We supply overhead-line crews who protect pole-top transformers on 38 kV rural networks. We need an outdoor single-pole distribution fuse cutout with a current-limiting fuse, so that a faulty transformer neither bursts nor blacks out the line.

1. Rating: 22 kV to earth, 60 Hz, 20 A continuous, 150 kV lightning impulse.
2. It clears every fault up to 12 kA symmetrical and lets through no more than 100,000 A²s.
3. After an ordinary low-current fault, the crew restores supply with spares costing under €5. A rare heavy fault may cost more.
4. After any operation it opens by itself, leaves at least 200 mm of air that can be seen from the ground, and survives its own movement fit for reuse.
5. Crews hang it in, close it, open it and lift it out from the ground with an insulated pole. The pole's hook needs a 20 mm opening. Opening takes no more than 200 N.
6. Hot gas leaves downward, away from the worker.
7. It bolts to the face of our wooden crossarms with two 5/8 inch bolts, 83 mm apart vertically. It also accepts one 3/8 inch carriage bolt, with at least 25 mm of height adjustment.
8. It takes stranded conductors of 16 to 120 mm², singly, top and bottom. Each may pull down with 100 N.
9. Closed height is at most 650 mm and mass at most 12 kg, bracket included.
10. It lasts 30 years outdoors in rain and sun, with light inland pollution and at least 350 mm of creepage.
11. We buy 20,000 a year. Works cost is to be €130 or less.

The maker builds line hardware. Assembly is by hand at benches, with no automatic line, and may take 30 minutes per unit.

## Design

## What the fault levels demand

A fuse that waits for a natural current zero passes a half cycle: 12,000² × 0.0083 s = 1.2 million A²s, twelve times the limit. Heavy faults therefore need a silver ribbon in sand. That ribbon holds about 11 g of silver, which is wrong for a €5 repair.

| Choice | Options | Decision |
|---|---|---|
| Interruption | expulsion fuse alone; sand fuse alone; both in series | Series. The first lets through too much, the second is scrapped after every fault. |
| Position of sand fuse | under the tube; beside it | Beside. Under the tube's exhaust chamber, a 250 mm case instead of the 54 mm spout adds about 170 mm of height and makes 730 mm. |
| Release | striker in the sand fuse; tensioned fuse wire | Wire. A striker stays put when only the small fuse melts. |
| Main insulator | moulded resin; porcelain | Porcelain. It stands under voltage for 30 years, and glaze doesn't track. |

The small fuse must always melt first, because it releases the drop. Melting energy goes with section squared. Its silver element is 0.6 mm round, 0.283 mm². The ribbon's necks are (3.6 − 2.4) × 0.3 = 0.36 mm². The ratio is 0.62, or about 0.73 with the strain wire beside the element (estimate).

## A wire that holds the door shut

An extension spring pulls on the cartridge: 1.23 N/mm × 65 mm = 80 N. The nichrome strain wire can carry that alone at 80 / 0.503 = 159 MPa, where annealed nichrome yields at about 300 MPa; the hold of its crimps is to be tested. The same pull holds a sliding ferrule down against a lift spring of 1.19 × 42 = 50 N. While it is down, the ferrule's fin blocks the finger of the contact arm.

When the wires melt, the rod is snatched 65 mm up the tube and the ferrule rises 12 mm, so the rod moves 77 mm in all. The fibre liner gives off gas that helps put out the arc. The arm then drops 10.5°, which sinks its button about 10 mm. The leaf follows 3.6 mm and its seat is 2.5 mm deep, so the button comes free.

The blocking face leans 15°, so the finger holds by friction. If bare bronze galled there, that friction could exceed the lift spring's force, and the ferrule would then rely on the blow of the rod and on gas pressure to start. So a shoe of 0.6 mm stainless steel strip, which galls far less on bronze, covers the finger's tip, and the start is to be tested on weathered parts. The shoe is pressed on from the side, 0.06 mm tight, and hooks into two notches, and the walls of the ferrule's channel keep it from sliding off. If friction no longer holds the finger, the wires do. The button presses 50 mm beside the arm's pivot and the finger 43 mm above it, so the finger lifts the ferrule with at most about 46 × 50 / 43 × sin 15° = 14 N, against 80 − 50 = 30 N that hold it down.

## Falling, and staying in the hinge

The insulator leans 25° and the tube stands 109 mm outside the trunnion axis, so the freed unit falls outward. It meets lips in the hinge at 143° and settles at 135°. The pins lie in open pockets, so the pole can lift the unit out. Catches hold the hubs down except near 123°, the angle at which the unit hangs by its eye.

The upper coil spring presses the leaf on the button with 7.6 N/mm × 6.0 mm = 46 N. A bar between two hooks stops the closing thrust.

## Folding a metre of ribbon into a flat case

The 1.1 m ribbon is corrugated in three legs and has 93 necks. It stands in 13 slotted supports, with partitions between the legs. The peak is 22 × 1.414 = 31 kV, or 335 V per neck. The case opens on its broad side, so that one person can lay in the ribbon and shake in 0.23 litres of sand by hand.

The exhaust chamber shares the moulding. Gas passes a screen, 52 copper balls of 5 mm and three slots 3.2 mm wide, then leaves by a spout that points straight down.

## Steel to hold, bronze to conduct

The price aim keeps copper alloys to current, contacts and complex shapes. Hood, hooks, terminals and bracket are galvanised steel. At both ends the connector sits directly on the phosphor bronze contact strip, so the steel terminal behind it only stiffens. Outside the fuses the cable is most heavily loaded: 20 / 2.5 = 8 A/mm².

| Pieces | Material | Process and what it asks |
|---|---|---|
| Insulator | porcelain | turned, glazed, fired; cemented fits absorb scatter |
| End and centre inserts | S235, S355 | forged; draft, shanks keyed into poured cement |
| Bracket | S235 | laser cut, bent; holes clear of the bend |
| Hood, hook plate, terminals | DC01, S355, S235 | pressed; inside radii of at least one thickness |
| Hooks | S355 | bent rod, welded on before galvanising |
| Contacts, clip, side leaves | phosphor bronze | stamped; clip silvered |
| Finger contact | beryllium copper | stamped from hardened strip |
| Hinge, trunnion, pull ring, ferrule, arm, connectors | CuAl10 | sand cast; 1° to 2° draft, fits machined |
| Housing, lid, plug, spout, tubes, nut, retainer | PBT-GF30 V0 | moulded; draft, even walls |
| Rod, stud; spring post | brass C260; steel C10C | cold headed |
| Cap, spring ferrule, button terminal | brass C360 | turned |
| Ring contact, cartridge ends | brass C260 | turned |
| Ribbon, element; strain wire | fine silver; nichrome | punched and folded; cut wire |
| Liner, sheath | fibre winding | wound plain tubes |
| Springs, screen, finger shoe | stainless 304 | coiled, stamped, bent from strip |

Bolts, nuts, washers, rivets, shot, the ring seal and the nylon loading tie are bought in standard sizes.

## Order of assembly

1. Fixture the three inserts in the insulator and pour the cement.
2. Bolt on the upper contact stack, the hinge with its lower contact and terminal, the connectors and the bracket.
3. Solder the ribbon to its moulded-in terminals, fill with sand, bond the lid, top up and plug. Add spout, shot, screen, seal and trunnion.
4. Mould the core tube round the liner and ring contact, then the body round the core tube. Press the shoe onto the arm's finger. Fit clip, nut, retainer and latch parts, and rivet.
5. Load the cartridge, cap the tube and draw the fingers home with the tie.
6. Key the tube into the limiter, tighten the collar nut and hang the unit in.

## Check against the brief

| Need | Verdict |
|---|---|
| 1. 20 A | To be tested for heating; 8 A/mm² at most outside the fuses |
| 1. 150 kV impulse | Not met on paper: air to the earthed insert is about 170 mm (estimate), so 0.88 kV/mm, where about 0.55 is commonly allowed. Each half of the insulator must grow by about 103 mm, to 150 / 0.55 = 273 mm of air, and the fuse tube by 2 × 103 = 206 mm, to reach from hinge to upper contact; the whole must then be tested |
| 2. 12 kA, let-through | To be tested; arc gap and arc voltage rest on rules of thumb |
| 3. Spares under €5 | Not costed; the cartridge holds 0.16 g of silver |
| 4. Opens by itself | To be tested: the ferrule's start depends on friction |
| 4. Gap of 200 mm | Met: about 250 mm, hooks to hinge |
| 4. Survives its fall | Not met on paper: thin sections may yield under about 5 J and up to 80 N m (estimates), and more with the longer fuse tube; to be tested once they are thickened |
| 5. Hook openings | Met: eye 24 mm, ring 32 mm |
| 5. Pull of 200 N | To be tested; estimate 80 N |
| 5. Work by pole | Hanging in, closing, opening and lifting out are to be tried from the ground, with the longer unit |
| 6. Gas downward | Met by the vertical spout |
| 7. Crossarm | Met: holes 83 mm apart; five notches over 32 mm |
| 8. Conductors | Met: grooves for 13 to 44 and 34 to 127 mm², and the keeper rocks to grip one alone |
| 8. Pull of 100 N | Met: about 135 MPa at the bracket's pole hole, weight included (55 N m on 409 mm³), where S235 yields at 235 MPa |
| 9. Height, mass | Met only as drawn: 557 mm, 10.25 kg. Height is not met with the longer insulator: the lower half adds 103 × cos 25° = 93 mm, and the upper end, now 23 mm below the bracket's top, rises 93 − 23 = 70 mm above it, which makes 720 mm. The added porcelain weighs at least 3.1² × π × 20.6 cm³ × 2.4 g/cm³ = 1.5 kg and leaves 0.25 kg for the longer tube and thicker sections, so the mass must be worked out anew |
| 10. Creepage | Met: about 410 mm over the shorter, lower half |
| 10. 30 years | To be tested |
| 11. €130; 30 minutes' labour | Not costed |

Weak spots, all still open:
- In the fall, the hinge's prong roots, the trunnion's shelf corners, the stud's neck, the bracket and the centre insert's neck may yield at the surface. Repeated falls could then drop the unit on the crew, so these sections must be thickened until they stay elastic, even in the harder fall of the longer unit; sizes, mass and cost have to be worked out.
- One bolt clamps the whole upper stack, and only friction keeps it from turning. That grip must be worked out against a sideways pull of the conductor, or the stack keyed to its insert.
- The insulated cable coils tightly inside its spring. If tests show that it brakes the rod or breaks, it needs a more flexible cable or a wider spring.
- The lower connector's bolt ends about 65 mm in front of the plane of the arm's face, and with the longer insulator only 65 − 103 × sin 25° = 21 mm. The cutout belongs on a crossarm, not flat on a pole, and its instructions must say so; the air from this bolt to the arm and its fixings must be worked out for the longer insulator.

The model that follows still has the short insulator with its short fuse tube, and the thin sections, and both hold up its release. The insulator also waits for the buyer's answer: may the closed height be about 720 mm, where the brief allows 650 mm?

design.py (build123d, millimetres) builds the pieces and their assembly, and ends with product, the parts list, where each made piece names the folder of its shop programs. Its other words: bodies: what moves as one, the first standing still; joins: how the copies of a body hold; joints: a tree, each at 0 in the pose drawn; after: joints that move first; holds_by: the pair that keeps a setting, or hand, or load; rattles: tumbles in a closed room; stops: copies that meet at the end of a range; followers: pushed along until they touch; springs: their two ends; order: each copy with the way it comes from, and how far; show: about six seconds of the product at work; stands: false if it is held, hung or bolted down; mounted: what a wall, door or bench holds; beside: lies by the product; in_place: wound, tied or threaded where it sits; limbs: a latch, tab or flap that bends as part of its piece; yearly: how many are made in a year; spec: the ratings, loads, sizes and flows of such a product; turn: leaves its place by turning; aside: pushed off its place meanwhile; tools: tool points with their payload; unit: two parts of one bought reducer or screw; harnesses: wires and cables with their ends, holds and runs, cut to length; fills: oil, gas, sand, potting or vacuum in a vessel, not drawn. Part 1 of 2:

FILE: design.py
"""Drop-out fuse limiter, 22/38 kV, 20 A, in a porcelain cutout mounting."""
from math import atan2, cos, degrees, radians, sin, tan

from build123d import *

# The mounting leans: x runs out along the hood, z up the insulator from its middle.
# Outlines are corners (x, z) or (x, z, radius); a strap's path is its mid-plane, with inside radii.
LEAN = 25
DRAFT, FORGE_DRAFT, MOULD_DRAFT, CAST_EDGE = 2, 6, 1, 0.8

# Inch hardware: diameter, pitch, across flats, nut height, lock washer outside and thickness
UNC_5_16 = (7.94, 1.41, 12.7, 6.7, 14.8, 2)
UNC_3_8 = (9.53, 1.59, 14.3, 8.3, 17.3, 2.4)
UNC_1_2 = (12.7, 1.95, 19.05, 11.1, 22.1, 3.2)
WASHER = (16, 8.4, 1.6)  # ISO 7089, M8
BOLT_L, CONNECTOR_BOLT_L, BOLT_HOLE, SQUARE_HOLE = 38.1, 50.8, 8.7, 10.3

# Insulator and inserts
INSULATOR_HALF, BOSS_R, CORE_R, WAIST_R, WAIST_HALF = 186, 36, 31, 44.5, 27
SHED_R, SHED_RIM, SHED_FIRST, SHED_PITCH, SHEDS, SHED_DROOP = 63.5, 8, 47.5, 22, 5, 2.5
SLOT_W, SLOT_BACK, SLOT_FLOOR, CEMENT_TOP = 34, -24, 155, 182
SOCKET_D, SOCKET_END = 28, 6
CEMENT_KEY, END_KEYS, CENTRE_KEYS = 4.5, (-5, 15), (-10, -26)  # hollows in the porcelain that the cement fills
INSERT_Z, INSERT_T, INSERT_W, BOLT_X = 164.5, 12.7, 24, 57
INSERT_TOP = INSERT_Z + INSERT_T
ROD_D, PAD_D, PAD_T, PAD_X, PAD_Z, PAD_HOLE = 17.5, 33, 9.5, -95, 26, 13.5

# Bracket, upright, about the insulator's middle
BRACKET_T, BRACKET_W, BRACKET_X, BRACKET_TOP = 9.53, 44.5, -158, 229
TOOTH_D, TOOTH_T = 22.9, 1.1  # ASME B18.21.1, 1/2 inch, pressed flat
POLE_HOLE, POLE_HOLES = 17.5, (66.5, 149.5)  # for 5/8 inch pole bolts
NOTCH_Z, NOTCH_PITCH, NOTCHES = 182, 8, 5  # for the neck of a 3/8 inch carriage bolt
FOOT_Z = PAD_Z - TOOTH_T - BRACKET_T / 2
BRACKET_PATH = [(BRACKET_X, BRACKET_TOP), (BRACKET_X, FOOT_Z, 12), (PAD_X + 21, FOOT_Z)]

# Upper contact assembly
STRAP_W, PLATE_T, LEAF_T, HOOD_T, TERMINAL_T = 28.5, 4.76, 1.52, 3.04, 2.66
LEAF_Z = INSERT_TOP + PLATE_T + LEAF_T / 2
TERMINAL_Z = LEAF_Z + (LEAF_T + TERMINAL_T) / 2
HOOD_TOP = TERMINAL_Z + TERMINAL_T / 2 + HOOD_T
HOOD_W, HOOD_H, HOOD_R, HOOD_BACK, HOOD_KINK, HOOD_TIP, HOOD_FALL = 45, 15, 8, 38, 88, 172, 5.5
HOOK_D, HOOK_X, HOOK_Z, HOOK_RISE = 7.94, 133, 98, 9
HOOK_HALF, HOOK_CORNER, HOOK_SPLAY, HOOK_LEG, HOOK_R, HOOK_CURL, HOOK_TIP = 6.5, 12, 20, 25, 19, 118, 4  # the throat closes to 28 round the guide arm
PLATE_W, TOE_Z = 32, HOOK_Z + (HOOK_D + PLATE_T) / 2 + 0.2
PLATE_PATH = [(42, INSERT_TOP + PLATE_T / 2), (76, INSERT_TOP + PLATE_T / 2, 7), (114, 148, 7), (118, TOE_Z, 7), (HOOK_X + 1, TOE_Z)]
TERMINAL_X, TERMINAL_TOP, TOP_CONNECTOR_Z = 33, 228, 215.5
TERMINAL_PATH = [(TERMINAL_X, TERMINAL_TOP), (TERMINAL_X, TERMINAL_Z, 3), (70, TERMINAL_Z)]
SEAT = Location((150, 0, 149.5), (0, HOOD_FALL, 0))
SEAT_D, SEAT_H, RAMP_W = 13, 2.5, 40
TAIL_X = TERMINAL_X - (TERMINAL_T + LEAF_T) / 2
LEAF_PATH = [(TAIL_X, TERMINAL_TOP), (TAIL_X, LEAF_Z, 3 + TERMINAL_T), (82, LEAF_Z, 6),
             *[((SEAT * Pos(x, 0, LEAF_T / 2)).position.X, (SEAT * Pos(x, 0, LEAF_T / 2)).position.Z, 6) for x in (-31, 15)], (187.5, 157.6)]
LEAF_ROOT, LEAF_FALL, LEAF_LIFT = 78, 2.9, 4  # degrees: down as far as its spring sinks it, up to the post; it bends all along
SEAT_GAP = (SEAT.inverse() * Pos(HOOD_KINK, 0, HOOD_TOP)).position.Z - HOOD_T
CONTACT_SPRING = dict(wire=2.2, outer=23, active_coils=3, free_length=35, fitted_length=SEAT_GAP - LEAF_T)
POST_D, POST_L, POST_TENON = 8, 21, 6

# Connectors: z runs along the bolt, the grooves along x; 13 to 44 and 34 to 127 mm2
CLAMP_T, KEEPER_H, GROOVES = 7, 14, ((-9.4, 4.5, 1.5), (12.5, 7.5, 2.7))  # y, radius for the thickest conductor, depth that bites the thinnest
CLAMP_PLAN = [(-12.5, -18, 2), (12.5, -18, 2), (16, 24.5, 2), (-16, 24.5, 2)]
KEEPER_PLAN = [(-5.5, -16.5, 1.5), (5.5, -16.5, 1.5), (5.5, -11.3), (12, -9, 3), (13.5, 14.5, 3), (8, 19), (8, 23, 2),
               (-8, 23, 2), (-8, 19), (-13.5, 14.5, 3), (-12, -9, 3), (-5.5, -11.3)]
CLAMP_HORNS = ((6.2, 11.8, -17.6, -14), (8.7, 14.8, 20.3, 24))  # conductors of 8.6 and 14.6 pass between them and the bolt
KEEPER_SLOT = ((-7.6, 9), (-8.4, 11.2))  # the slot's ends below and above: the keeper rocks 18 degrees on either heel
PEG_Y, PEG, PEG_H = 17, 5, 3.5  # stands in the lower terminal's hole, or beside the upper one's edge

# Hinge, lower contact and trunnion, about the trunnion's axis
PIVOT_X, PIVOT_Z = 118, -211
HANGS, SWING = 135, 143  # degrees open: at rest, and with the trunnion on the hinge's lips
PIN_D, PIN_END, HUB_R, TRUNNION_HALF, TRUNNION_TOP = 12.7, 31, 10, 20, 23
STUD_X, STUD_SEAT, STUD_GRIP, STUD_L, STUD_BEDDED, STUD_TOP = 4, 10, 6.5, 19.05, 20, 31  # 5/16-18
STUD_COLLAR_D, STUD_COLLAR_T, STUD_NECK_D, STUD_NECK_L = 19, 5, 12.7, 6  # the collar takes the blow of the falling unit without rocking
STUD_THREAD = (-STUD_COLLAR_T - STUD_L, -STUD_COLLAR_T - 2)
STUD_HEAD = [(STUD_COLLAR_D / 2, -STUD_COLLAR_T), (STUD_COLLAR_D / 2, -1), (7.5, 0), (7.5, STUD_BEDDED), (3, STUD_BEDDED), (3, STUD_TOP), (0, STUD_TOP)]
CHEEK_IN, CHEEK_T, POCKET_BACK, POCKET_FRONT, HEAD_BOTTOM, HEAD_TOP = 21, 5, -6.6, 7, 27, 48
SADDLE_R, FLARE = 6.4, 25  # the pockets flare from a round floor, so that a cast pin can't jam in them
VEE_Z = -SADDLE_R / sin(radians(FLARE))
VEE_BACK, VEE_FRONT = ((x, VEE_Z + abs(x) / tan(radians(FLARE))) for x in (POCKET_BACK, POCKET_FRONT))
HINGE_SEAT, HINGE_BOLT_X = -INSERT_TOP - PIVOT_Z, BOLT_X - PIVOT_X
CHEEK = [(-51, 42, 2), (-51, 28, 2), (-39, 24, 6), (-15.5, -13, 10), (-1, -20.5, 3), (-1, -27, 2), (15, -21, 2), (13.5, 31, 2.5), (8, 31, 2.5),
         VEE_FRONT, (0, VEE_Z, SADDLE_R), VEE_BACK, (POCKET_BACK, 4), (-12.5, 32, 2), (-5, 34, 1.5), (-5, 50, 2), (-10, 50, 2), (-12, 42, 2)]
POCKET_RIM = [(-12.9, 31.5), (-16, 31), (-14.5, 9, 20), (-20.5, -3, 6), (-14, -12.3, 6), (0, -18.5, 8), (13, -13, 6), (12.5, 29), (8.7, 29), (7.4, -6.9, 7), (-7.4, -6.9, 7), (-7.4, 4)]
CHEEK_PANEL = [(-43, 38, 4), (-20, 3, 2), (-21, 38, 4)]
LIFT_OUT, CAM_Y, CAM_FLAT = 123, 17, 6.6  # the hub's flats pass the catches when the unit hangs by its eye
CATCH = [(7.2, 7.3), (9.5, 3.8), (12.8, 4.5, 1), (12.8, 11.5, 1), (8.5, 11.5)]
EYE = [(-10, 6), (-17, -7, 8), (-41, -7, 15), (-45, 17, 15), (-23, 41, 8), (-10, 34, 4)]
EYE_OPENING = [(-15, 7, 3), (-19.5, -2, 4), (-36.8, -2, 10), (-39.7, 15.5, 10), (-22, 34.7, 3), (-15, 31, 3)]  # passes 24
EYE_SWEEP = 48.5  # the hinge's head is relieved to this radius
BLADE_T, BLADE_FALL, BLADE_W, BLADE_FREE = 1.21, 52, 5.5, -4  # loose, the fingers stand flatter, into the hubs' way
BLADE_Z = HEAD_BOTTOM - BLADE_T / 2
LUG_Z, LUG_X, LUG_SLANT, LUG_L, LUG_W = BLADE_Z - (BLADE_T + PLATE_T) / 2, -79, 8, 54.5, 26
LUG_FOOT = (LUG_X + LUG_L * sin(radians(LUG_SLANT)), LUG_Z - LUG_L * cos(radians(LUG_SLANT)))
LUG_PATH = [(LUG_FOOT[0] + 14.5, LUG_FOOT[1] + 2), (*LUG_FOOT, 5), (LUG_X, LUG_Z, 5), (HINGE_BOLT_X + 11, LUG_Z)]
LUG = Location((LUG_X, 0, LUG_Z), (0, -LUG_SLANT, 0))
LUG_HOLES, PEG_HOLE = (-22, -22 - PEG_Y), 5.7
BLADE_TAIL = (LUG * Pos(-(PLATE_T + BLADE_T) / 2, 0, -46)).position
BLADE_KNEE = -(HUB_R + BLADE_T / 2 + BLADE_Z * cos(radians(BLADE_FALL))) / sin(radians(BLADE_FALL))
BLADE_PATH = [(BLADE_TAIL.X, BLADE_TAIL.Z), (BLADE_TAIL.X - (BLADE_Z - BLADE_TAIL.Z) * tan(radians(LUG_SLANT)), BLADE_Z, 5 + PLATE_T),
              (BLADE_KNEE, BLADE_Z, 4), (BLADE_KNEE + 47 * cos(radians(BLADE_FALL)), BLADE_Z - 47 * sin(radians(BLADE_FALL)))]

# Fuse tube and limiter: x from the tube's axis, z as on the mounting
TUBE_X, STROKE = 227, 12
CORE_D, TUBE_TOP = 22, 195.5
STEM_D, STEM_Z, NECK_END, MOUTH_Z, FLANGE_D, FLANGE_T = 18, 154, -108, -51, 39, 3
LINER_D, LINER_BORE, LINER_Z, CORE_BORE = 13.2, 9.5, (-102, 24), 15
KEYS, KEY_R, KEY_L = ((1, 4.5), (-1, 3)), 15.4, 10  # side and width: unlike, and so long that the nut catches only once they are in their notches
BODY_D, RIB_R, RIB_T, RING_RIBS, COLLAR_Z = 26, 15, 3, (-3, 63), (102, 124)
COLLAR_BORE = 22.23  # 7/8 inch reamer
GUIDE_X, GUIDE_W, GUIDE_T, WEB_T = HOOK_X + HOOK_D / 2 - TUBE_X, 26, 5.2, 4.4
GUIDE_BEVEL = [(GUIDE_X, HOOK_HALF), (GUIDE_X + 3.8, GUIDE_W / 2), (GUIDE_X, GUIDE_W / 2)]  # the nose beds in the hooks' bends
GUIDE_WEB = [(-12, 62), (-12, 101), (-20, 102), (-33, 102), (-38, 106.5, 4), (-70, 106.5, 12), (GUIDE_X + 2, 127), (GUIDE_X + 2, 93), (-39, 91, 20), (-17, 62)]
GUIDE_FLANGE = [(GUIDE_X + 1, 93.5), (-38, 92.5, 12), (-25, 87, 12), (-11.5, 87)]
FERRULE_D, FERRULE_Z, CAP_H = 28.5, 134, 15
CHAMBER_TOP, CAP_THREAD, CAP_PITCH, CAP_DEPTH, DISC_D, DISC_T = 174, 24, 1.5, 13, 21, 1.5
FIN_T, CHANNEL_W, LUG_TOP = 12, 6.6, 140
FIN = [(-12, 141), (-38, 141, 1.5), (-37, 147, 2), (-26, 157, 6), (-22, 165, 2), (-12, 166)]
LATCH_X, LATCH_LEAN = -23.45, 15  # the face that blocks the finger leans, so that it holds by friction and still lets go
CHANNEL = [(-14.5, 140), (-14.5, 157.5, 2), (LATCH_X + 7.5 * tan(radians(LATCH_LEAN)), 157.5, 2), (LATCH_X, 150), (-34, 140)]
RING_X, RING_Z, RING_D, RING_SECTION = 40.5, 98.5, 39, 6.5
HORN = [(12, 122), (12, 103), (16, 101), (17, 77, 1.5), (27, 77, 1.5), (RING_X, RING_Z, 5), (52, 112, 2), (46, 122, 10), (38.5, 140, 20), (32, 160.5, 2),
        (15.5, 160.5, 1.5), (15.5, LUG_TOP + STROKE), (22, LUG_TOP + STROKE, 1.5), (23, 124, 2)]
CLEVIS = [(-12, 103), (-12, 118), (-31.5, 117, 5), (-32.5, 104, 8), (-23, 91, 4.5), (-16, 95, 4)]
CLEVIS_HALF, CLEVIS_GAP = 7, 6.6
PIVOT_WASHER = (10, 5.3, 0.8)  # pressed down from 1.3, so lightly that the arm stays free to drop: they carry the current from the arm to the clevis and its side leaves
ARM_PIVOT, ARM_PIN, ARM_HOLE, ANCHOR, ANCHOR_PIN, ARM_T, ARM_DROP = (-26.5, 110), 5, 5.2, (-21, 97.5), 4, 5, 10.5
ARM = [(-81.5, 147), (-72, 125, 16), (-58, 117, 2), (-56, 111.8, 1), (-49.5, 110.8, 1), (-46, 112, 2), (-24, 102, 6), (-16.5, 116, 12), (-16.5, 156, 2.9), (-22.5, 156, 2.9),
       (-22.5, 146), (-26, 116.5, 5.5), (-36, 118, 14), (-65.5, 131.5, 8), (-72.5, 147)]
SHOE_T, SHOE_PATH = 0.6, [(-21.1, 147), (-22.2, 147, 0.6), (-22.2, 155.7, 2.3), (-16.8, 155.7, 2.3), (-16.8, 147, 0.6), (-17.9, 147)]  # keeps bronze from galling on bronze
SHOE_CORE = [(-18, 146), (-18, 147.27), (-17.07, 147.27, 0.63), (-17.07, 155.43, 2.33), (-21.93, 155.43, 2.33), (-21.93, 147.27, 0.63), (-21, 147.27), (-21, 146)]  # the finger's tip, 0.03 a side larger than the shoe's inside
SIDE_T, SIDE_ROOT, SIDE_LEAN, SIDE_FREE, DIMPLE, SIDE_DIMPLE = 0.76, 119, 1, 6, (-17.5, 156.5), (1.5, 0.4)
SIDE_PATH = [(CLEVIS_HALF + SIDE_T / 2, 90), (CLEVIS_HALF + SIDE_T / 2, SIDE_ROOT, 6), (CLEVIS_HALF + SIDE_T / 2 - 45 * tan(radians(SIDE_LEAN)), SIDE_ROOT + 45)]
LIFT_SPRING = dict(wire=1.6, outer=21.6, active_coils=6, free_length=62, fitted_length=CHAMBER_TOP - STEM_Z)
NUT_D, NUT_Z, NUT_FLUTES = 50, (-67, -37), 60
NUT_THREAD, NUT_PITCH, THREAD_Z, RETAINER_D, RETAINER_T = 45, 2, MOUTH_Z - 8, 42.5, 4
RETAINER_Z = MOUTH_Z + 2 * FLANGE_T
SEAL_BORE, SEAL_CORD, SEAL_GROOVE, SEAL_DEPTH = 34, 2, (16.8, 19.5), 1.6  # in the limiter's mouth, under the flange
SEAT_FALL = 0.5  # flange and mouth meet on a flat cone, which gives the flange its draft

# Spring, rod and cartridge
ROD_BAR, ROD_Z, ROD_L, SPIGOT_D, SPIGOT_L, LOOP_HOLE, LOOP_Z = 7.94, -32, 61, 5, 12, 2.6, 2.3
ROD_COLLAR = (12.5, 2)  # guides the rod in the tube, and meets the liner when the fingers are pulled 3 past their seat
ROD_PROFILE = [(ROD_BAR / 2, 0), (ROD_BAR / 2, ROD_L - ROD_COLLAR[1]), (ROD_COLLAR[0] / 2, ROD_L - ROD_COLLAR[1]), (ROD_COLLAR[0] / 2, ROD_L)]
SNATCH, CABLE_SLACK = 65, 4  # how far the spring closes when the wires part
CABLE_BORE, CABLE_GRIP, CABLE_Z = 2.5, 6, (ROD_Z + ROD_L + SPIGOT_L, TUBE_TOP - SPIGOT_L)
CABLE_L = CABLE_Z[1] - CABLE_Z[0] + CABLE_SLACK
PULL_Z = (ROD_Z + ROD_L + LOOP_Z - 0.9, TUBE_TOP - LOOP_Z + 0.9)
PULL_SPRING = dict(wire=1.7, outer=12.6, active_coils=46, free_length=PULL_Z[1] - PULL_Z[0] - SNATCH, fitted_length=PULL_Z[1] - PULL_Z[0])
SHEATH_D, SHEATH_BORE, SHEATH_Z = 6.35, 4.6, (-106, -49)
PLUG_D, HEAD_PLUG_D, PLUG_L, WIRE_GRIP = 4.5, 4, 6, 4  # the foot is glued in the sheath, the head pulls out of it
ELEMENT_D, STRAIN_D, WIRE_OFFSET = 0.6, 0.8, 0.8  # the element melts from about 44 A, and on a heavy fault before the ribbon's necks
WIRE_Z = (SHEATH_Z[0] + PLUG_L - WIRE_GRIP, SHEATH_Z[1] - PLUG_L + WIRE_GRIP)
RING_T, THROAT_D, FINGER_SEAT_D, FINGER_T, FINGER_Z, TAIL_D = 4, 8.8, 10.5, 0.61, -128, 2.5
FINGER_PATH = [(-4.75, NECK_END - 0.02), (-3.5, FINGER_Z, 1.25), (3.5, FINGER_Z, 1.25), (4.75, NECK_END - 0.02)]
CLIP_T, CLIP_W, CLIP_X, CLIP_DIMPLE, CLIP_EYE, RING_COLLAR = 0.91, 8, -11.7, (3, 0.5), 18.6, 15
BUTTON_Z, BUTTON_X, BUTTON_L, BUTTON_D, BUTTON_GROOVES, BUTTON_EDGE = -85, CLIP_X - CLIP_T / 2 - CLIP_DIMPLE[1], 30, 7.94, (7, 14), 0.6
CLIP_Z = NECK_END - RING_T - CLIP_T / 2
CLIP_PATH = [(CLIP_EYE / 2, CLIP_Z), (CLIP_X, CLIP_Z, 1.85), (CLIP_X, BUTTON_Z + 6, 2), (-(CORE_D + CLIP_T) / 2, BUTTON_Z + 22)]
FINGER_FREE, CLIP_FREE = -1.5, (-2, 6)  # degrees that their bends stand off when loose
TAB_D, TAB_BEAD, TAB_PITCH, TAB_L, TAB_LOOP = 1.5, 2.4, 10, 120, 3  # doubled through the cartridge's eye

# Limiter
WALL, CASE_FRONT, CASE_BACK, CASE_EDGE, LID_T = 3.5, -9, 12, 2.2, 3.5
BOND, TONGUE_T, TONGUE_H, STUB_L = 0.15, 1.8, 4, 5  # lid, plug and spout lap the housing in a bed of epoxy
STUD_AT = (PIVOT_X + STUD_X - TUBE_X, PIVOT_Z + STUD_SEAT + STUD_COLLAR_T)
CASE = [(-117.5, 36.5, 11), (-117.5, STUD_AT[1] + 0.5, 5), (-94, STUD_AT[1] + 0.5, 1), (-94, -214, 6), (-38.5, -214, 10), (-38.5, -109, 2),
        (-32.5, -103, 5), (-32.5, -74.5, 7), (-62, -74.5, 2), (-62, 36.5, 11)]
CASE_RIBS, TOP_RIB, WEB_RIBS = (-7, -34), -81, (-123, -139, -155, -169)
PANEL, PLUG_AT, FILL_D = (-84, -110.5, 48, 56), (-106, 25), 6
ELBOW_Z, EXHAUST_D, SPOUT_L, SPOUT_D = -196, (28.6, 35), 54, 37.4
EJECTOR_D, EJECTORS = 7, ((-78, 16.7), (-130, 15.4))  # z and y of the pins' marks
EXHAUST_BORE, STUB_D, SPOUT_WALL = (21.5, 26, 28), 23.2, 2.6
PORT_W, PORTS = 3.2, ((-5.6, 11), (0, 17), (5.6, 11))  # y and length: slots, which the shot can neither pass nor seal
SCREEN_Z, SCREEN_D, SCREEN_T = -168, 23.5, 0.61
SHOT_D, SHOT_Z, SHOT_LAYERS, SHOT_RINGS = 5, -189.3, 4, ((8.15, 10), (3, 3))  # loose under the screen, it cools the gas
RIBBON_T, RIBBON_W, RIBBON_R, RIBBON_HOLE, WAVE_H, WAVE_RUN, SUPPORT_SLOT = 0.3, 3.6, 1.2, 2.4, 11, 10, 1.2  # corrugated, to lay 1.1 m in the case
RIBBON_X, RIBBON_END = BUTTON_X - BUTTON_L - RIBBON_T / 2, STUD_AT[1] + STUD_TOP + RIBBON_T / 2
RIBBON_LEGS = ((-52.5, 7, -4), (-77, -4, 19), (-103, 19, 0))  # x, and from and to in runs above the stud
RUNS = [(x - (-1) ** k * WAVE_H / 2, *[RIBBON_END + (start + (1 if end > start else -1) * n) * WAVE_RUN for n in (k, k + 1)])
        for x, start, end in RIBBON_LEGS for k in range(abs(end - start))]
RIBBON_PATH = [(RIBBON_X, BUTTON_Z + 3), (RIBBON_X, RUNS[0][1]), *[(x, z) for x, *ends in RUNS for z in ends], (STUD_AT[0] + 2.5, RIBBON_END)]
MIDDLES = [((x0 + x1) / 2, (z0 + z1) / 2) for (x0, z0), (x1, z1) in zip(RIBBON_PATH, RIBBON_PATH[1:])]
SUPPORTS = MIDDLES[4:-1:8]
NECKS = {k: middle for k, middle in enumerate(MIDDLES[1:-1], 1) if middle not in SUPPORTS}  # a hole in each free straight leaves necks where the arcs start
PARTITIONS = [(-65, -62.5, -192, -75), (-92, -89, STUD_AT[1] + 0.7, 14), (-116, -89, STUD_AT[1] + 1.7, STUD_AT[1] + 4.5),
              (-116, -94.5, STUD_AT[1] + 2, STUD_AT[1] + STUD_BEDDED + 1)]

UP = (Align.CENTER, Align.CENTER, Align.MIN)
DOWN = (Align.CENTER, Align.CENTER, Align.MAX)


def outline(corners):
    with BuildSketch() as sketch:
        Polygon(*[c[:2] for c in corners], align=None)
        for x, y, radius in (c for c in corners if len(c) > 2):
            fillet(sketch.vertices().sort_by_distance((x, y))[0], radius)
    return sketch.sketch.face()


def box_outline(x0, x1, z0, z1, *radius):
    return outline([(x0, z0, *radius), (x1, z0, *radius), (x1, z1, *radius), (x0, z1, *radius)])


def disc(x, y, d):
    return Face(Wire.make_circle(d / 2, Plane((x, y, 0))))


def spun(corners):
    """A body of revolution about z from corners (r, z)."""
    return Solid.revolve(Plane.XZ * outline(corners), 360, Axis.Z)


def raised(face, start, end, taper=0, edge=0):
    """A face in xy extruded from z = start to end, leaning in by taper, its last edge rounded."""
    body = Solid.extrude(face, (0, 0, abs(end - start)))
    if taper:
        body = body.draft(body.faces().sort_by(Axis.Z)[1:-1], Plane.XY, taper)
    if edge:
        body = body.fillet(edge, body.faces().sort_by(Axis.Z)[-1].edges())
    return Pos(0, 0, start) * (body if end > start else body.mirror(Plane.XY))


def side(face, start, end, taper=0, edge=0):
    """A side outline (x, z) extruded from y = start to end."""
    return Plane.XZ * raised(face, -start, -end, taper, edge)


def slab(face, half, taper=0, edge=0):
    """A side outline extruded both ways from the parting y = 0."""
    return [side(face, 0, y, taper, edge) for y in (half, -half)] if taper else [side(face, -half, half)]


def leg(path, k):
    """The mid-plane of a strap's k-th straight, from its first corner along x."""
    (x0, z0), (x1, z1) = path[k][:2], path[k + 1][:2]
    return Plane((x0, 0, z0), (x1 - x0, 0, z1 - z0), (z0 - z1, 0, x1 - x0))


def strap(path, thick, width):
    """A strip bent along its path."""
    normals = [leg(path, k).z_dir for k in range(len(path) - 1)]
    left, right = [], []
    for (x, z, *radius), a, b in zip(path, normals[:1] + normals, normals + normals[-1:]):
        mitre = (a + b) * (thick / 2 / (1 + a.dot(b)))
        turns_left = a.cross(b).Y < 0
        left.append((x + mitre.X, z + mitre.Z, *[r + thick * (not turns_left) for r in radius]))
        right.append((x - mitre.X, z - mitre.Z, *[r + thick * turns_left for r in radius]))
    return side(outline(right + left[::-1]), -width / 2, width / 2)


def pierce(plane, face, reach=6):
    add(plane * raised(face, -reach, reach), mode=Mode.SUBTRACT)


def square(x, y, size):
    return box_outline(x - size / 2, x + size / 2, y - size / 2, y + size / 2, 0.8)


def emboss(plane, top_d, height, thick):
    """A dimple with 45 degree walls; plane lies on the face that it rises from."""
    for lower, mode in ((0, Mode.ADD), (thick, Mode.SUBTRACT)):
        add(plane * spun([(0, -lower), (top_d / 2 + height, -lower), (top_d / 2, height - lower), (0, height - lower)]), mode=mode)


def hollow(outer, bore, length):
    with BuildPart() as part:
        Cylinder(outer / 2, length, align=UP)
        Cylinder(bore / 2, length, align=UP, mode=Mode.SUBTRACT)
    return part.part


# ---- Mounting
def porcelain():
    """The insulator as turned."""
    def sheds(first):
        return [corner for z in (first + k * SHED_PITCH for k in range(SHEDS)) for corner in
                ((CORE_R, z - 4.5, 4), (SHED_R, z - SHED_RIM / 2, 3.9), (SHED_R, z + SHED_RIM / 2, 3.9), (CORE_R, z + 7, 4))]
    lower, upper = sheds(-SHED_FIRST - (SHEDS - 1) * SHED_PITCH - SHED_DROOP), sheds(SHED_FIRST - SHED_DROOP)
    return spun([(0, -INSULATOR_HALF), (BOSS_R - 1.5, -INSULATOR_HALF, 7), (BOSS_R + 1, -148, 6), *lower[1:-1], (CORE_R, -35, 3), (CORE_R, -WAIST_HALF - 1, 3),
                 (WAIST_R, -WAIST_HALF, 8), (WAIST_R, WAIST_HALF, 8), (CORE_R, WAIST_HALF + 1, 3), *upper[:-1],
                 (BOSS_R + 1, 153, 8), (BOSS_R - 1.5, INSULATOR_HALF, 7), (0, INSULATOR_HALF)])


def end_slot(top):
    with BuildPart() as slot:
        add(raised(box_outline(SLOT_BACK, 2 * SHED_R, -SLOT_W / 2, SLOT_W / 2, 12), SLOT_FLOOR, top))
        fillet(slot.edges().group_by(Axis.Z)[0], 8)
    return slot.part


def cement_keys(width, places, z):
    """Round hollows in both walls of a cavity lock the cement against pulling out and turning."""
    r, half = CEMENT_KEY + 1, width / 2 + CEMENT_KEY
    return [Pos(x, 0, z) * Rot(90, 0, 0) * spun([(0, -half), (r, -half, r - 0.5), (r, half, r - 0.5), (0, half)]) for x in places]


def end_keys():
    return cement_keys(SLOT_W, END_KEYS, (SLOT_FLOOR + CEMENT_TOP) / 2 + 1)


def centre_socket(top):
    return (Rot(0, -90, 0) * raised(disc(0, 0, SOCKET_D), -SOCKET_END, top)).fuse(*cement_keys(SOCKET_D, CENTRE_KEYS, 0))


def make_insulator():
    with BuildPart() as part:
        add(porcelain())
        add([Rot(turn, 0, 0) * end_slot(INSULATOR_HALF + 1) for turn in (0, 180)], mode=Mode.SUBTRACT)
        fillet(part.edges(Select.NEW), 3)
        add([centre_socket(SHED_R), *[Rot(turn, 0, 0) * key for turn in (0, 180) for key in end_keys()]], mode=Mode.SUBTRACT)
    return part.part


def end_insert_forging():
    half = INSERT_W / 2
    plan = outline([(-17, -half, 4), (-4, -half, 4), (2, -half + 4, 5), (14, -half + 4, 5), (20, -half, 5), (BOLT_X + 13, -half, 9),  # waisted tail keys into the cement
                    (BOLT_X + 13, half, 9), (20, half, 5), (14, half - 4, 5), (2, half - 4, 5), (-4, half, 4), (-17, half, 4)])
    with BuildPart() as part:
        add([raised(plan, 0, way * INSERT_T / 2, FORGE_DRAFT) for way in (1, -1)])
        fillet(part.edges().group_by(Axis.Z)[0] + part.edges().group_by(Axis.Z)[-1], 1.5)
    return part.part


def make_end_insert():
    with BuildPart() as part:
        add(end_insert_forging())
        pierce(Plane.XY, disc(BOLT_X, 0, BOLT_HOLE), INSERT_T)
    return part.part


def make_end_cement():
    with BuildPart() as part:
        add([end_slot(CEMENT_TOP), *end_keys()])
        Cylinder(BOSS_R - 4, INSULATOR_HALF, align=UP, mode=Mode.INTERSECT)
        add(Pos(0, 0, INSERT_Z + INSERT_T / 2) * end_insert_forging(), mode=Mode.SUBTRACT)
    return part.part


PAD_MID, CRANK_Z, NECK_X = PAD_Z + PAD_T / 2, PAD_Z + PAD_T - ROD_D / 2, PAD_X + 22
CRANK_X = -CRANK_Z / tan(radians(LEAN))
PAD = [(PAD_X - PAD_D / 2, -PAD_D / 2, 16), (PAD_X + PAD_D / 2, -PAD_D / 2, 16), (NECK_X + 9, -10, 1), (NECK_X + 9, 10, 1),
       (PAD_X + PAD_D / 2, PAD_D / 2, 16), (PAD_X - PAD_D / 2, PAD_D / 2, 16)]


def centre_insert_forging():
    r, tip, reach, shank = ROD_D / 2, 2 - SOCKET_END, CRANK_Z / sin(radians(LEAN)), Rot(0, LEAN - 90, 0)
    with BuildPart() as part:
        add(shank * spun([(0, tip), (r, tip), (r, reach + r, r - 0.1), (0, reach + r)]))
        for way in (1, -1):  # a chisel end, and notches that key into the cement
            notch = outline([(0, 1), (way * r, 1 + r, 3), (way * (r - 3), 17, 3), (way * (r + 1), 25), (way * 2 * r, 25), (way * 2 * r, -2), (0, -2)])
            add(shank * Pos(0, 0, tip) * side(notch, -ROD_D, ROD_D), mode=Mode.SUBTRACT)
        neck = Vector(CRANK_X - NECK_X, 0, CRANK_Z - PAD_MID)
        add(Plane((NECK_X, 0, PAD_MID), z_dir=neck) * spun([(0, 0), (PAD_T / 2 - 0.3, 0), (r - 0.3, 9), (r - 0.3, neck.length - 1.5), (0, neck.length - 1.5)]))
        add([raised(outline(PAD), PAD_MID, PAD_MID + way * PAD_T / 2, FORGE_DRAFT) for way in (1, -1)])
    return part.part


def make_centre_insert():
    with BuildPart() as part:
        add(centre_insert_forging())
        pierce(Plane.XY.offset(PAD_MID), disc(PAD_X, 0, PAD_HOLE))
    return part.part


def make_centre_cement():
    with BuildPart() as part:
        add(centre_socket(WAIST_R - 2.5))
        add(Rot(0, -LEAN, 0) * centre_insert_forging(), mode=Mode.SUBTRACT)
    return part.part


def make_bracket():
    upright = Plane((BRACKET_X, 0, 0), (0, 0, 1), (-1, 0, 0))
    with BuildPart() as part:
        add(strap(BRACKET_PATH, BRACKET_T, BRACKET_W))
        for z in POLE_HOLES:
            pierce(upright, disc(z, 0, POLE_HOLE))
        for k in range(NOTCHES):
            pierce(upright, Pos(NOTCH_Z + k * NOTCH_PITCH, 0) * Rot(0, 0, 45) * square(0, 0, SQUARE_HOLE))
        pierce(Plane.XY.offset(FOOT_Z), square(PAD_X, 0, PAD_HOLE))
        for plane, end, radius in ((upright, BRACKET_TOP, 32), (Plane.XY.offset(FOOT_Z), BRACKET_PATH[-1][0], 23)):
            pierce(plane, box_outline(end - radius, end + 1, -BRACKET_W, BRACKET_W).cut(disc(end - radius - 0.01, 0, 2 * radius)).face())
    return part.part


def make_hook_plate():
    with BuildPart() as part:
        add(strap(PLATE_PATH, PLATE_T, PLATE_W))
        pierce(leg(PLATE_PATH, 0), disc(BOLT_X - PLATE_PATH[0][0], 0, BOLT_HOLE))
        pierce(leg(PLATE_PATH, 2), disc(25.5, 0, 7))
    return part.part


def hook_line():
    """One hook's centre line, from the middle of the stop bar."""
    turn = 90 - HOOK_SPLAY
    with BuildLine() as line:
        bar = Line((0, 0), (0, HOOK_HALF))
        corner = JernArc(bar @ 1, bar % 1, HOOK_CORNER, -turn)
        reach = Line(corner @ 1, corner @ 1 + (corner % 1) * HOOK_LEG)
        way, centre = reach % 1, reach @ 1 + Vector(0, 0, HOOK_R)
        curl = ThreePointArc(*[centre + way * HOOK_R * sin(radians(a)) - Vector(0, 0, HOOK_R * cos(radians(a))) for a in (0, HOOK_CURL / 2, HOOK_CURL)])
        Line(curl @ 1, curl @ 1 + (curl % 1) * HOOK_TIP)
    return line.wire()


def make_hooks():
    with BuildPart() as part:
        with BuildSketch(Plane.XZ):
            Circle(HOOK_D / 2)
        sweep(path=hook_line())
        chamfer(part.faces().filter_by(GeomType.PLANE).sort_by(Axis.Z)[-1].edges(), 1.5)
        mirror(about=Plane.XZ)
    return part.part


def hood_form(inset, depth, over=0):
    """The solid channel that the hood wraps, inset from its outside."""
    half = HOOD_W / 2 - inset
    section = outline([(-half - (depth - inset) * 0.05, -depth), (half + (depth - inset) * 0.05, -depth), (half, -inset, HOOD_R - inset), (-half, -inset, HOOD_R - inset)])
    with BuildLine(Plane.XZ) as ridge:
        FilletPolyline((HOOD_BACK - over, HOOD_TOP), (HOOD_KINK, HOOD_TOP), (HOOD_TIP + over, HOOD_TOP - (HOOD_TIP + over - HOOD_KINK) * tan(radians(HOOD_FALL))), radius=100)
    return Solid.sweep(Plane((HOOD_BACK - over, 0, HOOD_TOP), (0, 1, 0), (1, 0, 0)) * section, ridge.wire())


def make_hood():
    with BuildPart() as part:
        add(hood_form(0, HOOD_H))
        add(hood_form(HOOD_T, HOOD_H + 1, 1), mode=Mode.SUBTRACT)
        add(slab(outline([(HOOD_TIP - 9, 164), (HOOD_TIP + 3, 164), (HOOD_TIP + 3, 175)]), HOOD_W), mode=Mode.SUBTRACT)
        pierce(Plane.XY.offset(HOOD_TOP), disc(BOLT_X, 0, BOLT_HOLE))
        pierce(Plane(SEAT).offset(SEAT_GAP), disc(0, 0, POST_TENON + 0.2))
    return part.part


def post_profile(head):
    """The collar centres the contact spring, the stem stops the leaf's recoil"""
    collar = CONTACT_SPRING["outer"] / 2 - CONTACT_SPRING["wire"] - 0.4
    return [(0, -POST_L), (POST_D / 2, -POST_L), (POST_D / 2, -3), (collar, -3), (collar, 0), (POST_TENON / 2, 0), (POST_TENON / 2, HOOD_T), *head]


def make_spring_post():
    with BuildPart() as part:
        add(spun(post_profile([(4.5, HOOD_T), (3.5, HOOD_T + 1.2), (0, HOOD_T + 1.2)])))
    return part.part


def make_upper_contact():
    last = len(LEAF_PATH) - 2
    with BuildPart() as part:
        add(strap(LEAF_PATH, LEAF_T, STRAP_W))
        tip = (Vector(LEAF_PATH[-1][:2]) - Vector(LEAF_PATH[-2][:2])).length
        add(leg(LEAF_PATH, last) * raised(outline([(4, -STRAP_W / 2), (tip, -RAMP_W / 2, 2), (tip, RAMP_W / 2, 2), (4, STRAP_W / 2)]), -LEAF_T / 2, LEAF_T / 2))
        pierce(leg(LEAF_PATH, 0), square(TERMINAL_TOP - TOP_CONNECTOR_Z, 0, SQUARE_HOLE))
        pierce(leg(LEAF_PATH, 1), disc(BOLT_X - TAIL_X, 0, BOLT_HOLE))
        emboss(Plane(SEAT).offset(LEAF_T), SEAT_D, SEAT_H, LEAF_T)
    return part.part


def make_upper_terminal():
    with BuildPart() as part:
        add(strap(TERMINAL_PATH, TERMINAL_T, STRAP_W))
        pierce(leg(TERMINAL_PATH, 0), square(TERMINAL_TOP - TOP_CONNECTOR_Z, 0, SQUARE_HOLE))
        pierce(leg(TERMINAL_PATH, 1), disc(BOLT_X - TERMINAL_X, 0, BOLT_HOLE))
    return part.part


def make_lower_terminal():
    with BuildPart() as part:
        add(strap(LUG_PATH, PLATE_T, LUG_W))
        pierce(leg(LUG_PATH, 1), square(LUG_L + LUG_HOLES[0], 0, SQUARE_HOLE), 3)
        pierce(leg(LUG_PATH, 1), square(LUG_L + LUG_HOLES[1], 0, PEG_HOLE), 3)
        pierce(leg(LUG_PATH, 2), disc(HINGE_BOLT_X - LUG_X, 0, BOLT_HOLE), 3)
    return part.part


def make_lower_contact():
    """Two fingers press on the trunnion's hubs"""
    fingers, gap = leg(BLADE_PATH, 2), TRUNNION_HALF - BLADE_W
    with BuildPart() as part:
        add(strap(BLADE_PATH, BLADE_T, LUG_W))
        add(fingers * raised(outline([(3, -LUG_W / 2), (9, -TRUNNION_HALF), (47, -TRUNNION_HALF), (47, TRUNNION_HALF), (9, TRUNNION_HALF), (3, LUG_W / 2)]), -BLADE_T / 2, BLADE_T / 2))
        pierce(fingers, outline([(4, -5), (11, -gap, 2), (50, -gap), (50, gap), (11, gap, 2), (4, 5)]), 1)
        pierce(Plane.XY.offset(BLADE_Z), box_outline(BLADE_KNEE - 7, BLADE_KNEE + 10, -5, 5, 3), 10)  # lets the lifting eye pass
        for z, size in zip(LUG_HOLES, (SQUARE_HOLE, PEG_HOLE)):
            pierce(Plane(LUG * Pos(0, 0, z) * Rot(0, 90, 0)), square(0, 0, size))
        pierce(Plane.XY.offset(BLADE_Z), disc(HINGE_BOLT_X, 0, BOLT_HOLE), 1)
    return part.part


def grooves(face, way):
    """Sunk into the jaw's face at that z, which looks up (way 1) or down."""
    return [Pos(0, y, face + way * (r - depth)) * Rot(0, 90, 0) * raised(disc(0, 0, 2 * r), -40, 40) for y, r, depth in GROOVES]


def make_connector_body():
    with BuildPart() as part:
        add(raised(outline(CLAMP_PLAN), 0, CLAMP_T, DRAFT))
        add(grooves(CLAMP_T, 1), mode=Mode.SUBTRACT)
        add(raised(square(0, PEG_Y, PEG), 0, -PEG_H, DRAFT))
        for way in (1, -1):  # horns keep the conductor in and the keeper from turning
            for x0, x1, y0, y1 in CLAMP_HORNS:
                add(raised(box_outline(*sorted((way * x0, way * x1)), y0, y1, 1), CLAMP_T - 1, CLAMP_T + 9.5, DRAFT))
        add(raised(square(0, 0, SQUARE_HOLE + 1), CLAMP_T, 0, DRAFT), mode=Mode.SUBTRACT)
    return part.part


def make_keeper():
    """A rocker: on one conductor it tilts until its far end bears, and the nut stays on top of its round crown."""
    back = disc(0, 0, 2 * KEEPER_H).fuse(box_outline(-2 * KEEPER_H, 2 * KEEPER_H, 0, 8)).clean().face()
    with BuildPart() as part:
        add(raised(outline(KEEPER_PLAN), 0, KEEPER_H + 1, DRAFT))
        add(Plane.YZ * raised(back, -2 * KEEPER_H, 2 * KEEPER_H), mode=Mode.INTERSECT)
        add(grooves(0, -1), mode=Mode.SUBTRACT)
        loft([Pos(0, 0, z) * box_outline(-half, half, *ends, 3) for z, half, ends in zip((0, KEEPER_H + 1), (SQUARE_HOLE / 2, SQUARE_HOLE / 2 + 0.5), KEEPER_SLOT)], mode=Mode.SUBTRACT)
    return part.part


def hinge_casting():
    outer = CHEEK_IN + CHEEK_T
    catch = outline(CATCH).cut(disc(0, 0, 2 * HUB_R + 1.6)).face()  # keeps the hub in its pocket until its flats come round
    with BuildPart() as part:
        add(raised(outline([(-12, -CHEEK_IN - 1), (-12, CHEEK_IN + 1), (-41.5, CHEEK_IN + 1, 19), (-41.5, -CHEEK_IN - 1, 19)]), HEAD_BOTTOM, 42))
        add(raised(outline([(-12, -CHEEK_IN), (-12, CHEEK_IN), (-53, CHEEK_IN, 3), (-53, -CHEEK_IN, 3)]), 42, HEAD_TOP, 10))
        add(slab(outline([(HINGE_BOLT_X - 11, HEAD_BOTTOM), (-30, HEAD_BOTTOM), (-30, 45), (-58, 45), (HINGE_BOLT_X - 11, HINGE_SEAT + 1)]), 18))  # a channel round the insert
        add(raised(box_outline(-37, 30, -15, 15, 14), HEAD_BOTTOM, HEAD_TOP), mode=Mode.SUBTRACT)
        add(raised(box_outline(-90, -46, -13, 13, 8), HINGE_SEAT, HEAD_TOP), mode=Mode.SUBTRACT)
        add(slab(disc(0, 0, 2 * EYE_SWEEP), 6), mode=Mode.SUBTRACT)
        stop = [(Rot(0, HANGS, 0) * Pos(HUB_R, 0, z)).position for z in (14, TRUNNION_TOP)]
        lip = outline([*[(p.X, p.Z) for p in stop], (-0.5, -26), (-0.5, -17)])  # takes the blow of the falling unit
        for way in (1, -1):
            add(side(outline(CHEEK), way * CHEEK_IN, way * outer, DRAFT, CAST_EDGE))
            add(side(outline(CHEEK_PANEL), way * outer, way * (outer + 2), 30))
            add(side(outline(POCKET_RIM), way * (outer - CAST_EDGE), way * (outer + 2), 10))
            add(side(lip, way * CHEEK_IN, way * 14, DRAFT))
            add([side(face, way * CHEEK_IN, way * (CAM_Y + 1)) for face in (catch, catch.mirror(Plane.YZ))])
            flare = outline([(way * CHEEK_IN, 21), (way * (CHEEK_IN + 2.2), 32), (way * CHEEK_IN, 32)][::way])  # leads the trunnion in between the prongs
            add(Plane.YZ * raised(flare, 0, 20), mode=Mode.SUBTRACT)
    return part.part


def make_hinge():
    with BuildPart() as part:
        add(hinge_casting())
        pierce(Plane.XY.offset(HEAD_BOTTOM), disc(HINGE_BOLT_X, 0, BOLT_HOLE), 8)
    return part.part


def trunnion_pockets():
    """Above, the limiter's heel; below, room for its nut"""
    return [raised(box_outline(-9.3, 30, -12.9, 12.9), STUD_SEAT, 55), raised(box_outline(-14, 30, -10, 10), -30, STUD_SEAT - STUD_GRIP)]


def trunnion_casting():
    lean = radians(SWING - HANGS)
    plate = outline([(-HUB_R, 0), (HUB_R * cos(lean), HUB_R * sin(lean)), (HUB_R / cos(lean) - TRUNNION_TOP * tan(lean), TRUNNION_TOP, 1),
                     (-13, TRUNNION_TOP, 3), (-13, 10, 3)])
    hub = disc(0, 0, 2 * HUB_R)
    flats = hub & Rot(0, 0, LIFT_OUT) * box_outline(-CAM_FLAT, CAM_FLAT, -20, 20)
    with BuildPart() as part:
        add([side(plate.fuse(hub).clean().face(), way * CAM_Y, 0, -1) for way in (1, -1)])
        add(slab(flats.face(), TRUNNION_HALF))
        add(slab(box_outline(0, STUD_X + STUD_COLLAR_D / 2, STUD_SEAT - STUD_GRIP, STUD_SEAT), 10, 1))
        add([side(disc(0, 0, PIN_D), way * TRUNNION_HALF, way * PIN_END, 1) for way in (1, -1)])
        chamfer(part.edges().filter_by(GeomType.CIRCLE).group_by(Axis.Y)[0] + part.edges().filter_by(GeomType.CIRCLE).group_by(Axis.Y)[-1], 1)
        for way in (1, -1):
            add(side(disc(0, 0, 7), way * PIN_END, way * (PIN_END - 1), 45), mode=Mode.SUBTRACT)
        add(trunnion_pockets(), mode=Mode.SUBTRACT)
        add(slab(outline(EYE), 4, DRAFT, 1.5))
        add(slab(outline(EYE_OPENING), 5, -DRAFT), mode=Mode.SUBTRACT)
    return part.part


def make_trunnion():
    with BuildPart() as part:
        add(trunnion_casting())
        pierce(Plane.XY.offset(STUD_SEAT), disc(STUD_X, 0, BOLT_HOLE), STUD_GRIP + 1)
    return part.part


# ---- Fuse tube
def make_liner():
    return hollow(LINER_D, LINER_BORE, LINER_Z[1] - LINER_Z[0])


RING_MOUTH = FINGER_SEAT_D / 2 + 1.25  # wider than the free fingers
RING_CONTACT = [(RING_COLLAR / 2, -RING_T), (CORE_D / 2 - 1.6, -RING_T), (CORE_D / 2, 1.6 - RING_T), (CORE_D / 2, 0), (7, 0), (7, 3), (8, 3), (8, LINER_Z[0] - NECK_END),
                (LINER_BORE / 2, LINER_Z[0] - NECK_END), (THROAT_D / 2, 3), (THROAT_D / 2, 0), (FINGER_SEAT_D / 2, 0), (FINGER_SEAT_D / 2, -1.5), (RING_MOUTH, -RING_T)]


def make_ring_contact():
    under = -RING_T - CLIP_T
    with BuildPart() as part:  # its collar is rolled over the clip's eye
        add(spun([*RING_CONTACT, (RING_MOUTH, under - 0.7), (RING_COLLAR / 2 + 0.4, under - 0.7), (RING_COLLAR / 2 + 0.8, under), (RING_COLLAR / 2, under)]))
    return part.part


def make_core_tube():
    r, top, land, guide = CORE_D / 2, MOUTH_Z + FLANGE_T, MOUTH_Z - 4, EXHAUST_BORE[-1] / 2 - 0.3
    with BuildPart() as part:
        add(spun([(LINER_D / 2, NECK_END), (r, NECK_END), (r, land - 2.5), (guide, land), (guide, land + 1.5), (r, land + 2), (r, MOUTH_Z - SEAT_FALL), (FLANGE_D / 2, MOUTH_Z),
                  (FLANGE_D / 2, top - 0.5), (r, top), (r, STEM_Z), (STEM_D / 2, STEM_Z), (STEM_D / 2, TUBE_TOP), (CORE_BORE / 2, TUBE_TOP), (LINER_D / 2, LINER_Z[1])]))
        for way, width in KEYS:
            add(side(box_outline(-width / 2, width / 2, MOUTH_Z - KEY_L, MOUTH_Z + 1), way * (r - 1), way * KEY_R, MOULD_DRAFT, 1))
        add(Pos(0, 0, NECK_END) * make_ring_contact(), mode=Mode.SUBTRACT)
    return part.part


def make_tube_body():
    r, foot = BODY_D / 2, MOUTH_Z + FLANGE_T
    rings = [corner for z in RING_RIBS for corner in ((r, z - 2.2), (RIB_R + 1.3, z - 1.6, 1.2), (RIB_R + 1.3, z + 1.6, 1.2), (r, z + 2.2))]
    with BuildPart() as part:
        add(spun([(0, foot), (CORE_D / 2, foot), (FLANGE_D / 2, foot - 0.5), (FLANGE_D / 2, RETAINER_Z - 0.2), (r, RETAINER_Z), *rings, (r, COLLAR_Z[0]), (0, COLLAR_Z[0])]))
        add(slab(box_outline(-RIB_R, RIB_R, foot + 1, COLLAR_Z[0]), RIB_T / 2))
        add(slab(box_outline(-RIB_T / 2 - 0.3, RIB_T / 2 + 0.3, foot + 1, COLLAR_Z[0]), RIB_R, MOULD_DRAFT))
        add(slab(outline(GUIDE_WEB), WEB_T / 2, MOULD_DRAFT))
        flange = Plane.XZ.to_local_coords(strap(GUIDE_FLANGE, 4, 2).faces().sort_by(Axis.Y)[0])
        add(slab(Pos(0, 0, -1) * flange, 9, MOULD_DRAFT))
        with BuildPart(mode=Mode.PRIVATE) as plate:
            add(slab(box_outline(GUIDE_X, GUIDE_X + GUIDE_T, 91.5, 131), GUIDE_W / 2, MOULD_DRAFT))
            chamfer(plate.edges().filter_by_position(Axis.Z, 129, 132).filter_by(lambda e: abs(e.center().Y) > GUIDE_W / 2 - 0.1), 4)
        add(plate.part)
        add([raised(outline([(x, way * y) for x, y in GUIDE_BEVEL][::way]), 90, 132) for way in (1, -1)], mode=Mode.SUBTRACT)
        Cylinder(CORE_D / 2, 4 * COLLAR_Z[0], mode=Mode.SUBTRACT)
        add(slab(disc(*ANCHOR, ANCHOR_PIN + 0.1), WEB_T), mode=Mode.SUBTRACT)
    return part.part


def pull_ring_core():
    """The collar's bore as cast, the slot of the clevis, and room for the tube body's ribs."""
    with BuildPart() as part:
        add(spun([(0, 65), (RIB_R + 0.3, 65), (RIB_R + 0.3, COLLAR_Z[0]), (CORE_D / 2 - 1.6, COLLAR_Z[0]), (CORE_D / 2 - 1.6, COLLAR_Z[1] + 15), (0, COLLAR_Z[1] + 15)]))
        add(slab(outline([(-45, 80), (0, 80), (0, COLLAR_Z[0]), (-FERRULE_D / 2, COLLAR_Z[0]), (-FERRULE_D / 2, 122), (-45, 122)]), CLEVIS_GAP / 2))
    return part.part


def pull_ring_casting():
    with BuildPart() as part:
        add(slab(outline(HORN), 3, DRAFT, 1.2))
        add(slab(outline([(28, 153), (34.5, 139, 1), (38, 140.5, 1), (32.3, 159.5, 1)]), 4.2, DRAFT))
        add(slab(disc(RING_X, RING_Z, RING_D - 1), 4), mode=Mode.SUBTRACT)
        with Locations(Plane.XZ * Pos(RING_X, RING_Z)):
            Torus(RING_D / 2, RING_SECTION / 2 + 0.2)
        add(spun([(0, COLLAR_Z[0]), (FERRULE_D / 2, COLLAR_Z[0]), (FERRULE_D / 2, COLLAR_Z[1] - 0.6), (CORE_D / 2 - 1.6, COLLAR_Z[1]), (0, COLLAR_Z[1])]))
        add(slab(outline(CLEVIS), CLEVIS_HALF, DRAFT, CAST_EDGE))
        add(pull_ring_core(), mode=Mode.SUBTRACT)
    return part.part


def make_pull_ring():
    with BuildPart() as part:
        add(pull_ring_casting())
        add(raised(disc(0, 0, COLLAR_BORE), *COLLAR_Z), mode=Mode.SUBTRACT)
        add(slab(disc(*ARM_PIVOT, ARM_PIN + 0.1), 8) + slab(disc(*ANCHOR, ANCHOR_PIN + 0.1), 8), mode=Mode.SUBTRACT)
    return part.part


FERRULE_END = [(13, 172), (13, 178), (CAP_THREAD / 2 - 1.1, 178), (CAP_THREAD / 2 - 1.1, 181), (CAP_THREAD / 2, 181), (CAP_THREAD / 2, TUBE_TOP - 1), (CAP_THREAD / 2 - 1, TUBE_TOP)]


def ferrule_body(end, bottom=FERRULE_Z):
    r = FERRULE_D / 2
    with BuildPart() as part:
        add(spun([(0, bottom), (r + 0.7, bottom), (r + 0.7, 143), (r, 144), (r, 171), *end, (0, end[-1][1])]))
        add(slab(outline(FIN), FIN_T / 2, DRAFT, CAST_EDGE))
        add(slab(box_outline(10, 21, FERRULE_Z + 0.5, LUG_TOP, 1), 7, DRAFT))
        add(slab(outline(CHANNEL), CHANNEL_W / 2), mode=Mode.SUBTRACT)
    return part.part

def make_upper_ferrule():
    with BuildPart() as part:
        add(ferrule_body(FERRULE_END))
        add(raised(disc(0, 0, CORE_D + 0.3), FERRULE_Z, CHAMBER_TOP), mode=Mode.SUBTRACT)
        add(raised(disc(0, 0, STEM_D + 0.3), FERRULE_Z, TUBE_TOP), mode=Mode.SUBTRACT)
    return part.part


def make_cap():
    r, bore = FERRULE_D / 2, CAP_THREAD / 2
    with BuildPart() as part:  # straight knurl outside
        add(spun([(0, 0), (bore + 0.2, 0), (bore + 0.2, -3), (bore, -3), (bore, -CAP_DEPTH), (r - 0.5, -CAP_DEPTH), (r, 0.5 - CAP_DEPTH),
                  (r, CAP_H - CAP_DEPTH - 0.8), (r - 0.8, CAP_H - CAP_DEPTH), (0, CAP_H - CAP_DEPTH)]))
    return part.part


def arm_casting():
    with BuildPart() as part:
        add(slab(outline(ARM), ARM_T / 2, DRAFT))
        top, r = SEAT_H - 0.02, SEAT_D / 2
        add(Pos(-TUBE_X, 0, 0) * SEAT * spun([(0, -3.6), (r + 1.8, -3, 1), (r + 1.8, top - 1.9, 1), (r - 0.3, top - 0.2, 1), (0, top)]))
    return part.part


def make_contact_arm():
    with BuildPart() as part:
        add(arm_casting())
        add(slab(disc(*ARM_PIVOT, ARM_HOLE), ARM_T), mode=Mode.SUBTRACT)
        around = box_outline(-24, -15, SHOE_PATH[0][1] - SHOE_T / 2 - 0.1, 158).cut(outline(SHOE_CORE)).face()
        add(slab(around, ARM_T), mode=Mode.SUBTRACT)  # the shoe's seat, milled
    return part.part


def make_finger_shoe():
    """Pressed onto the arm's finger from the side; its ends hook into the notches."""
    with BuildPart() as part:
        add(strap(SHOE_PATH, SHOE_T, ARM_T))
    return part.part
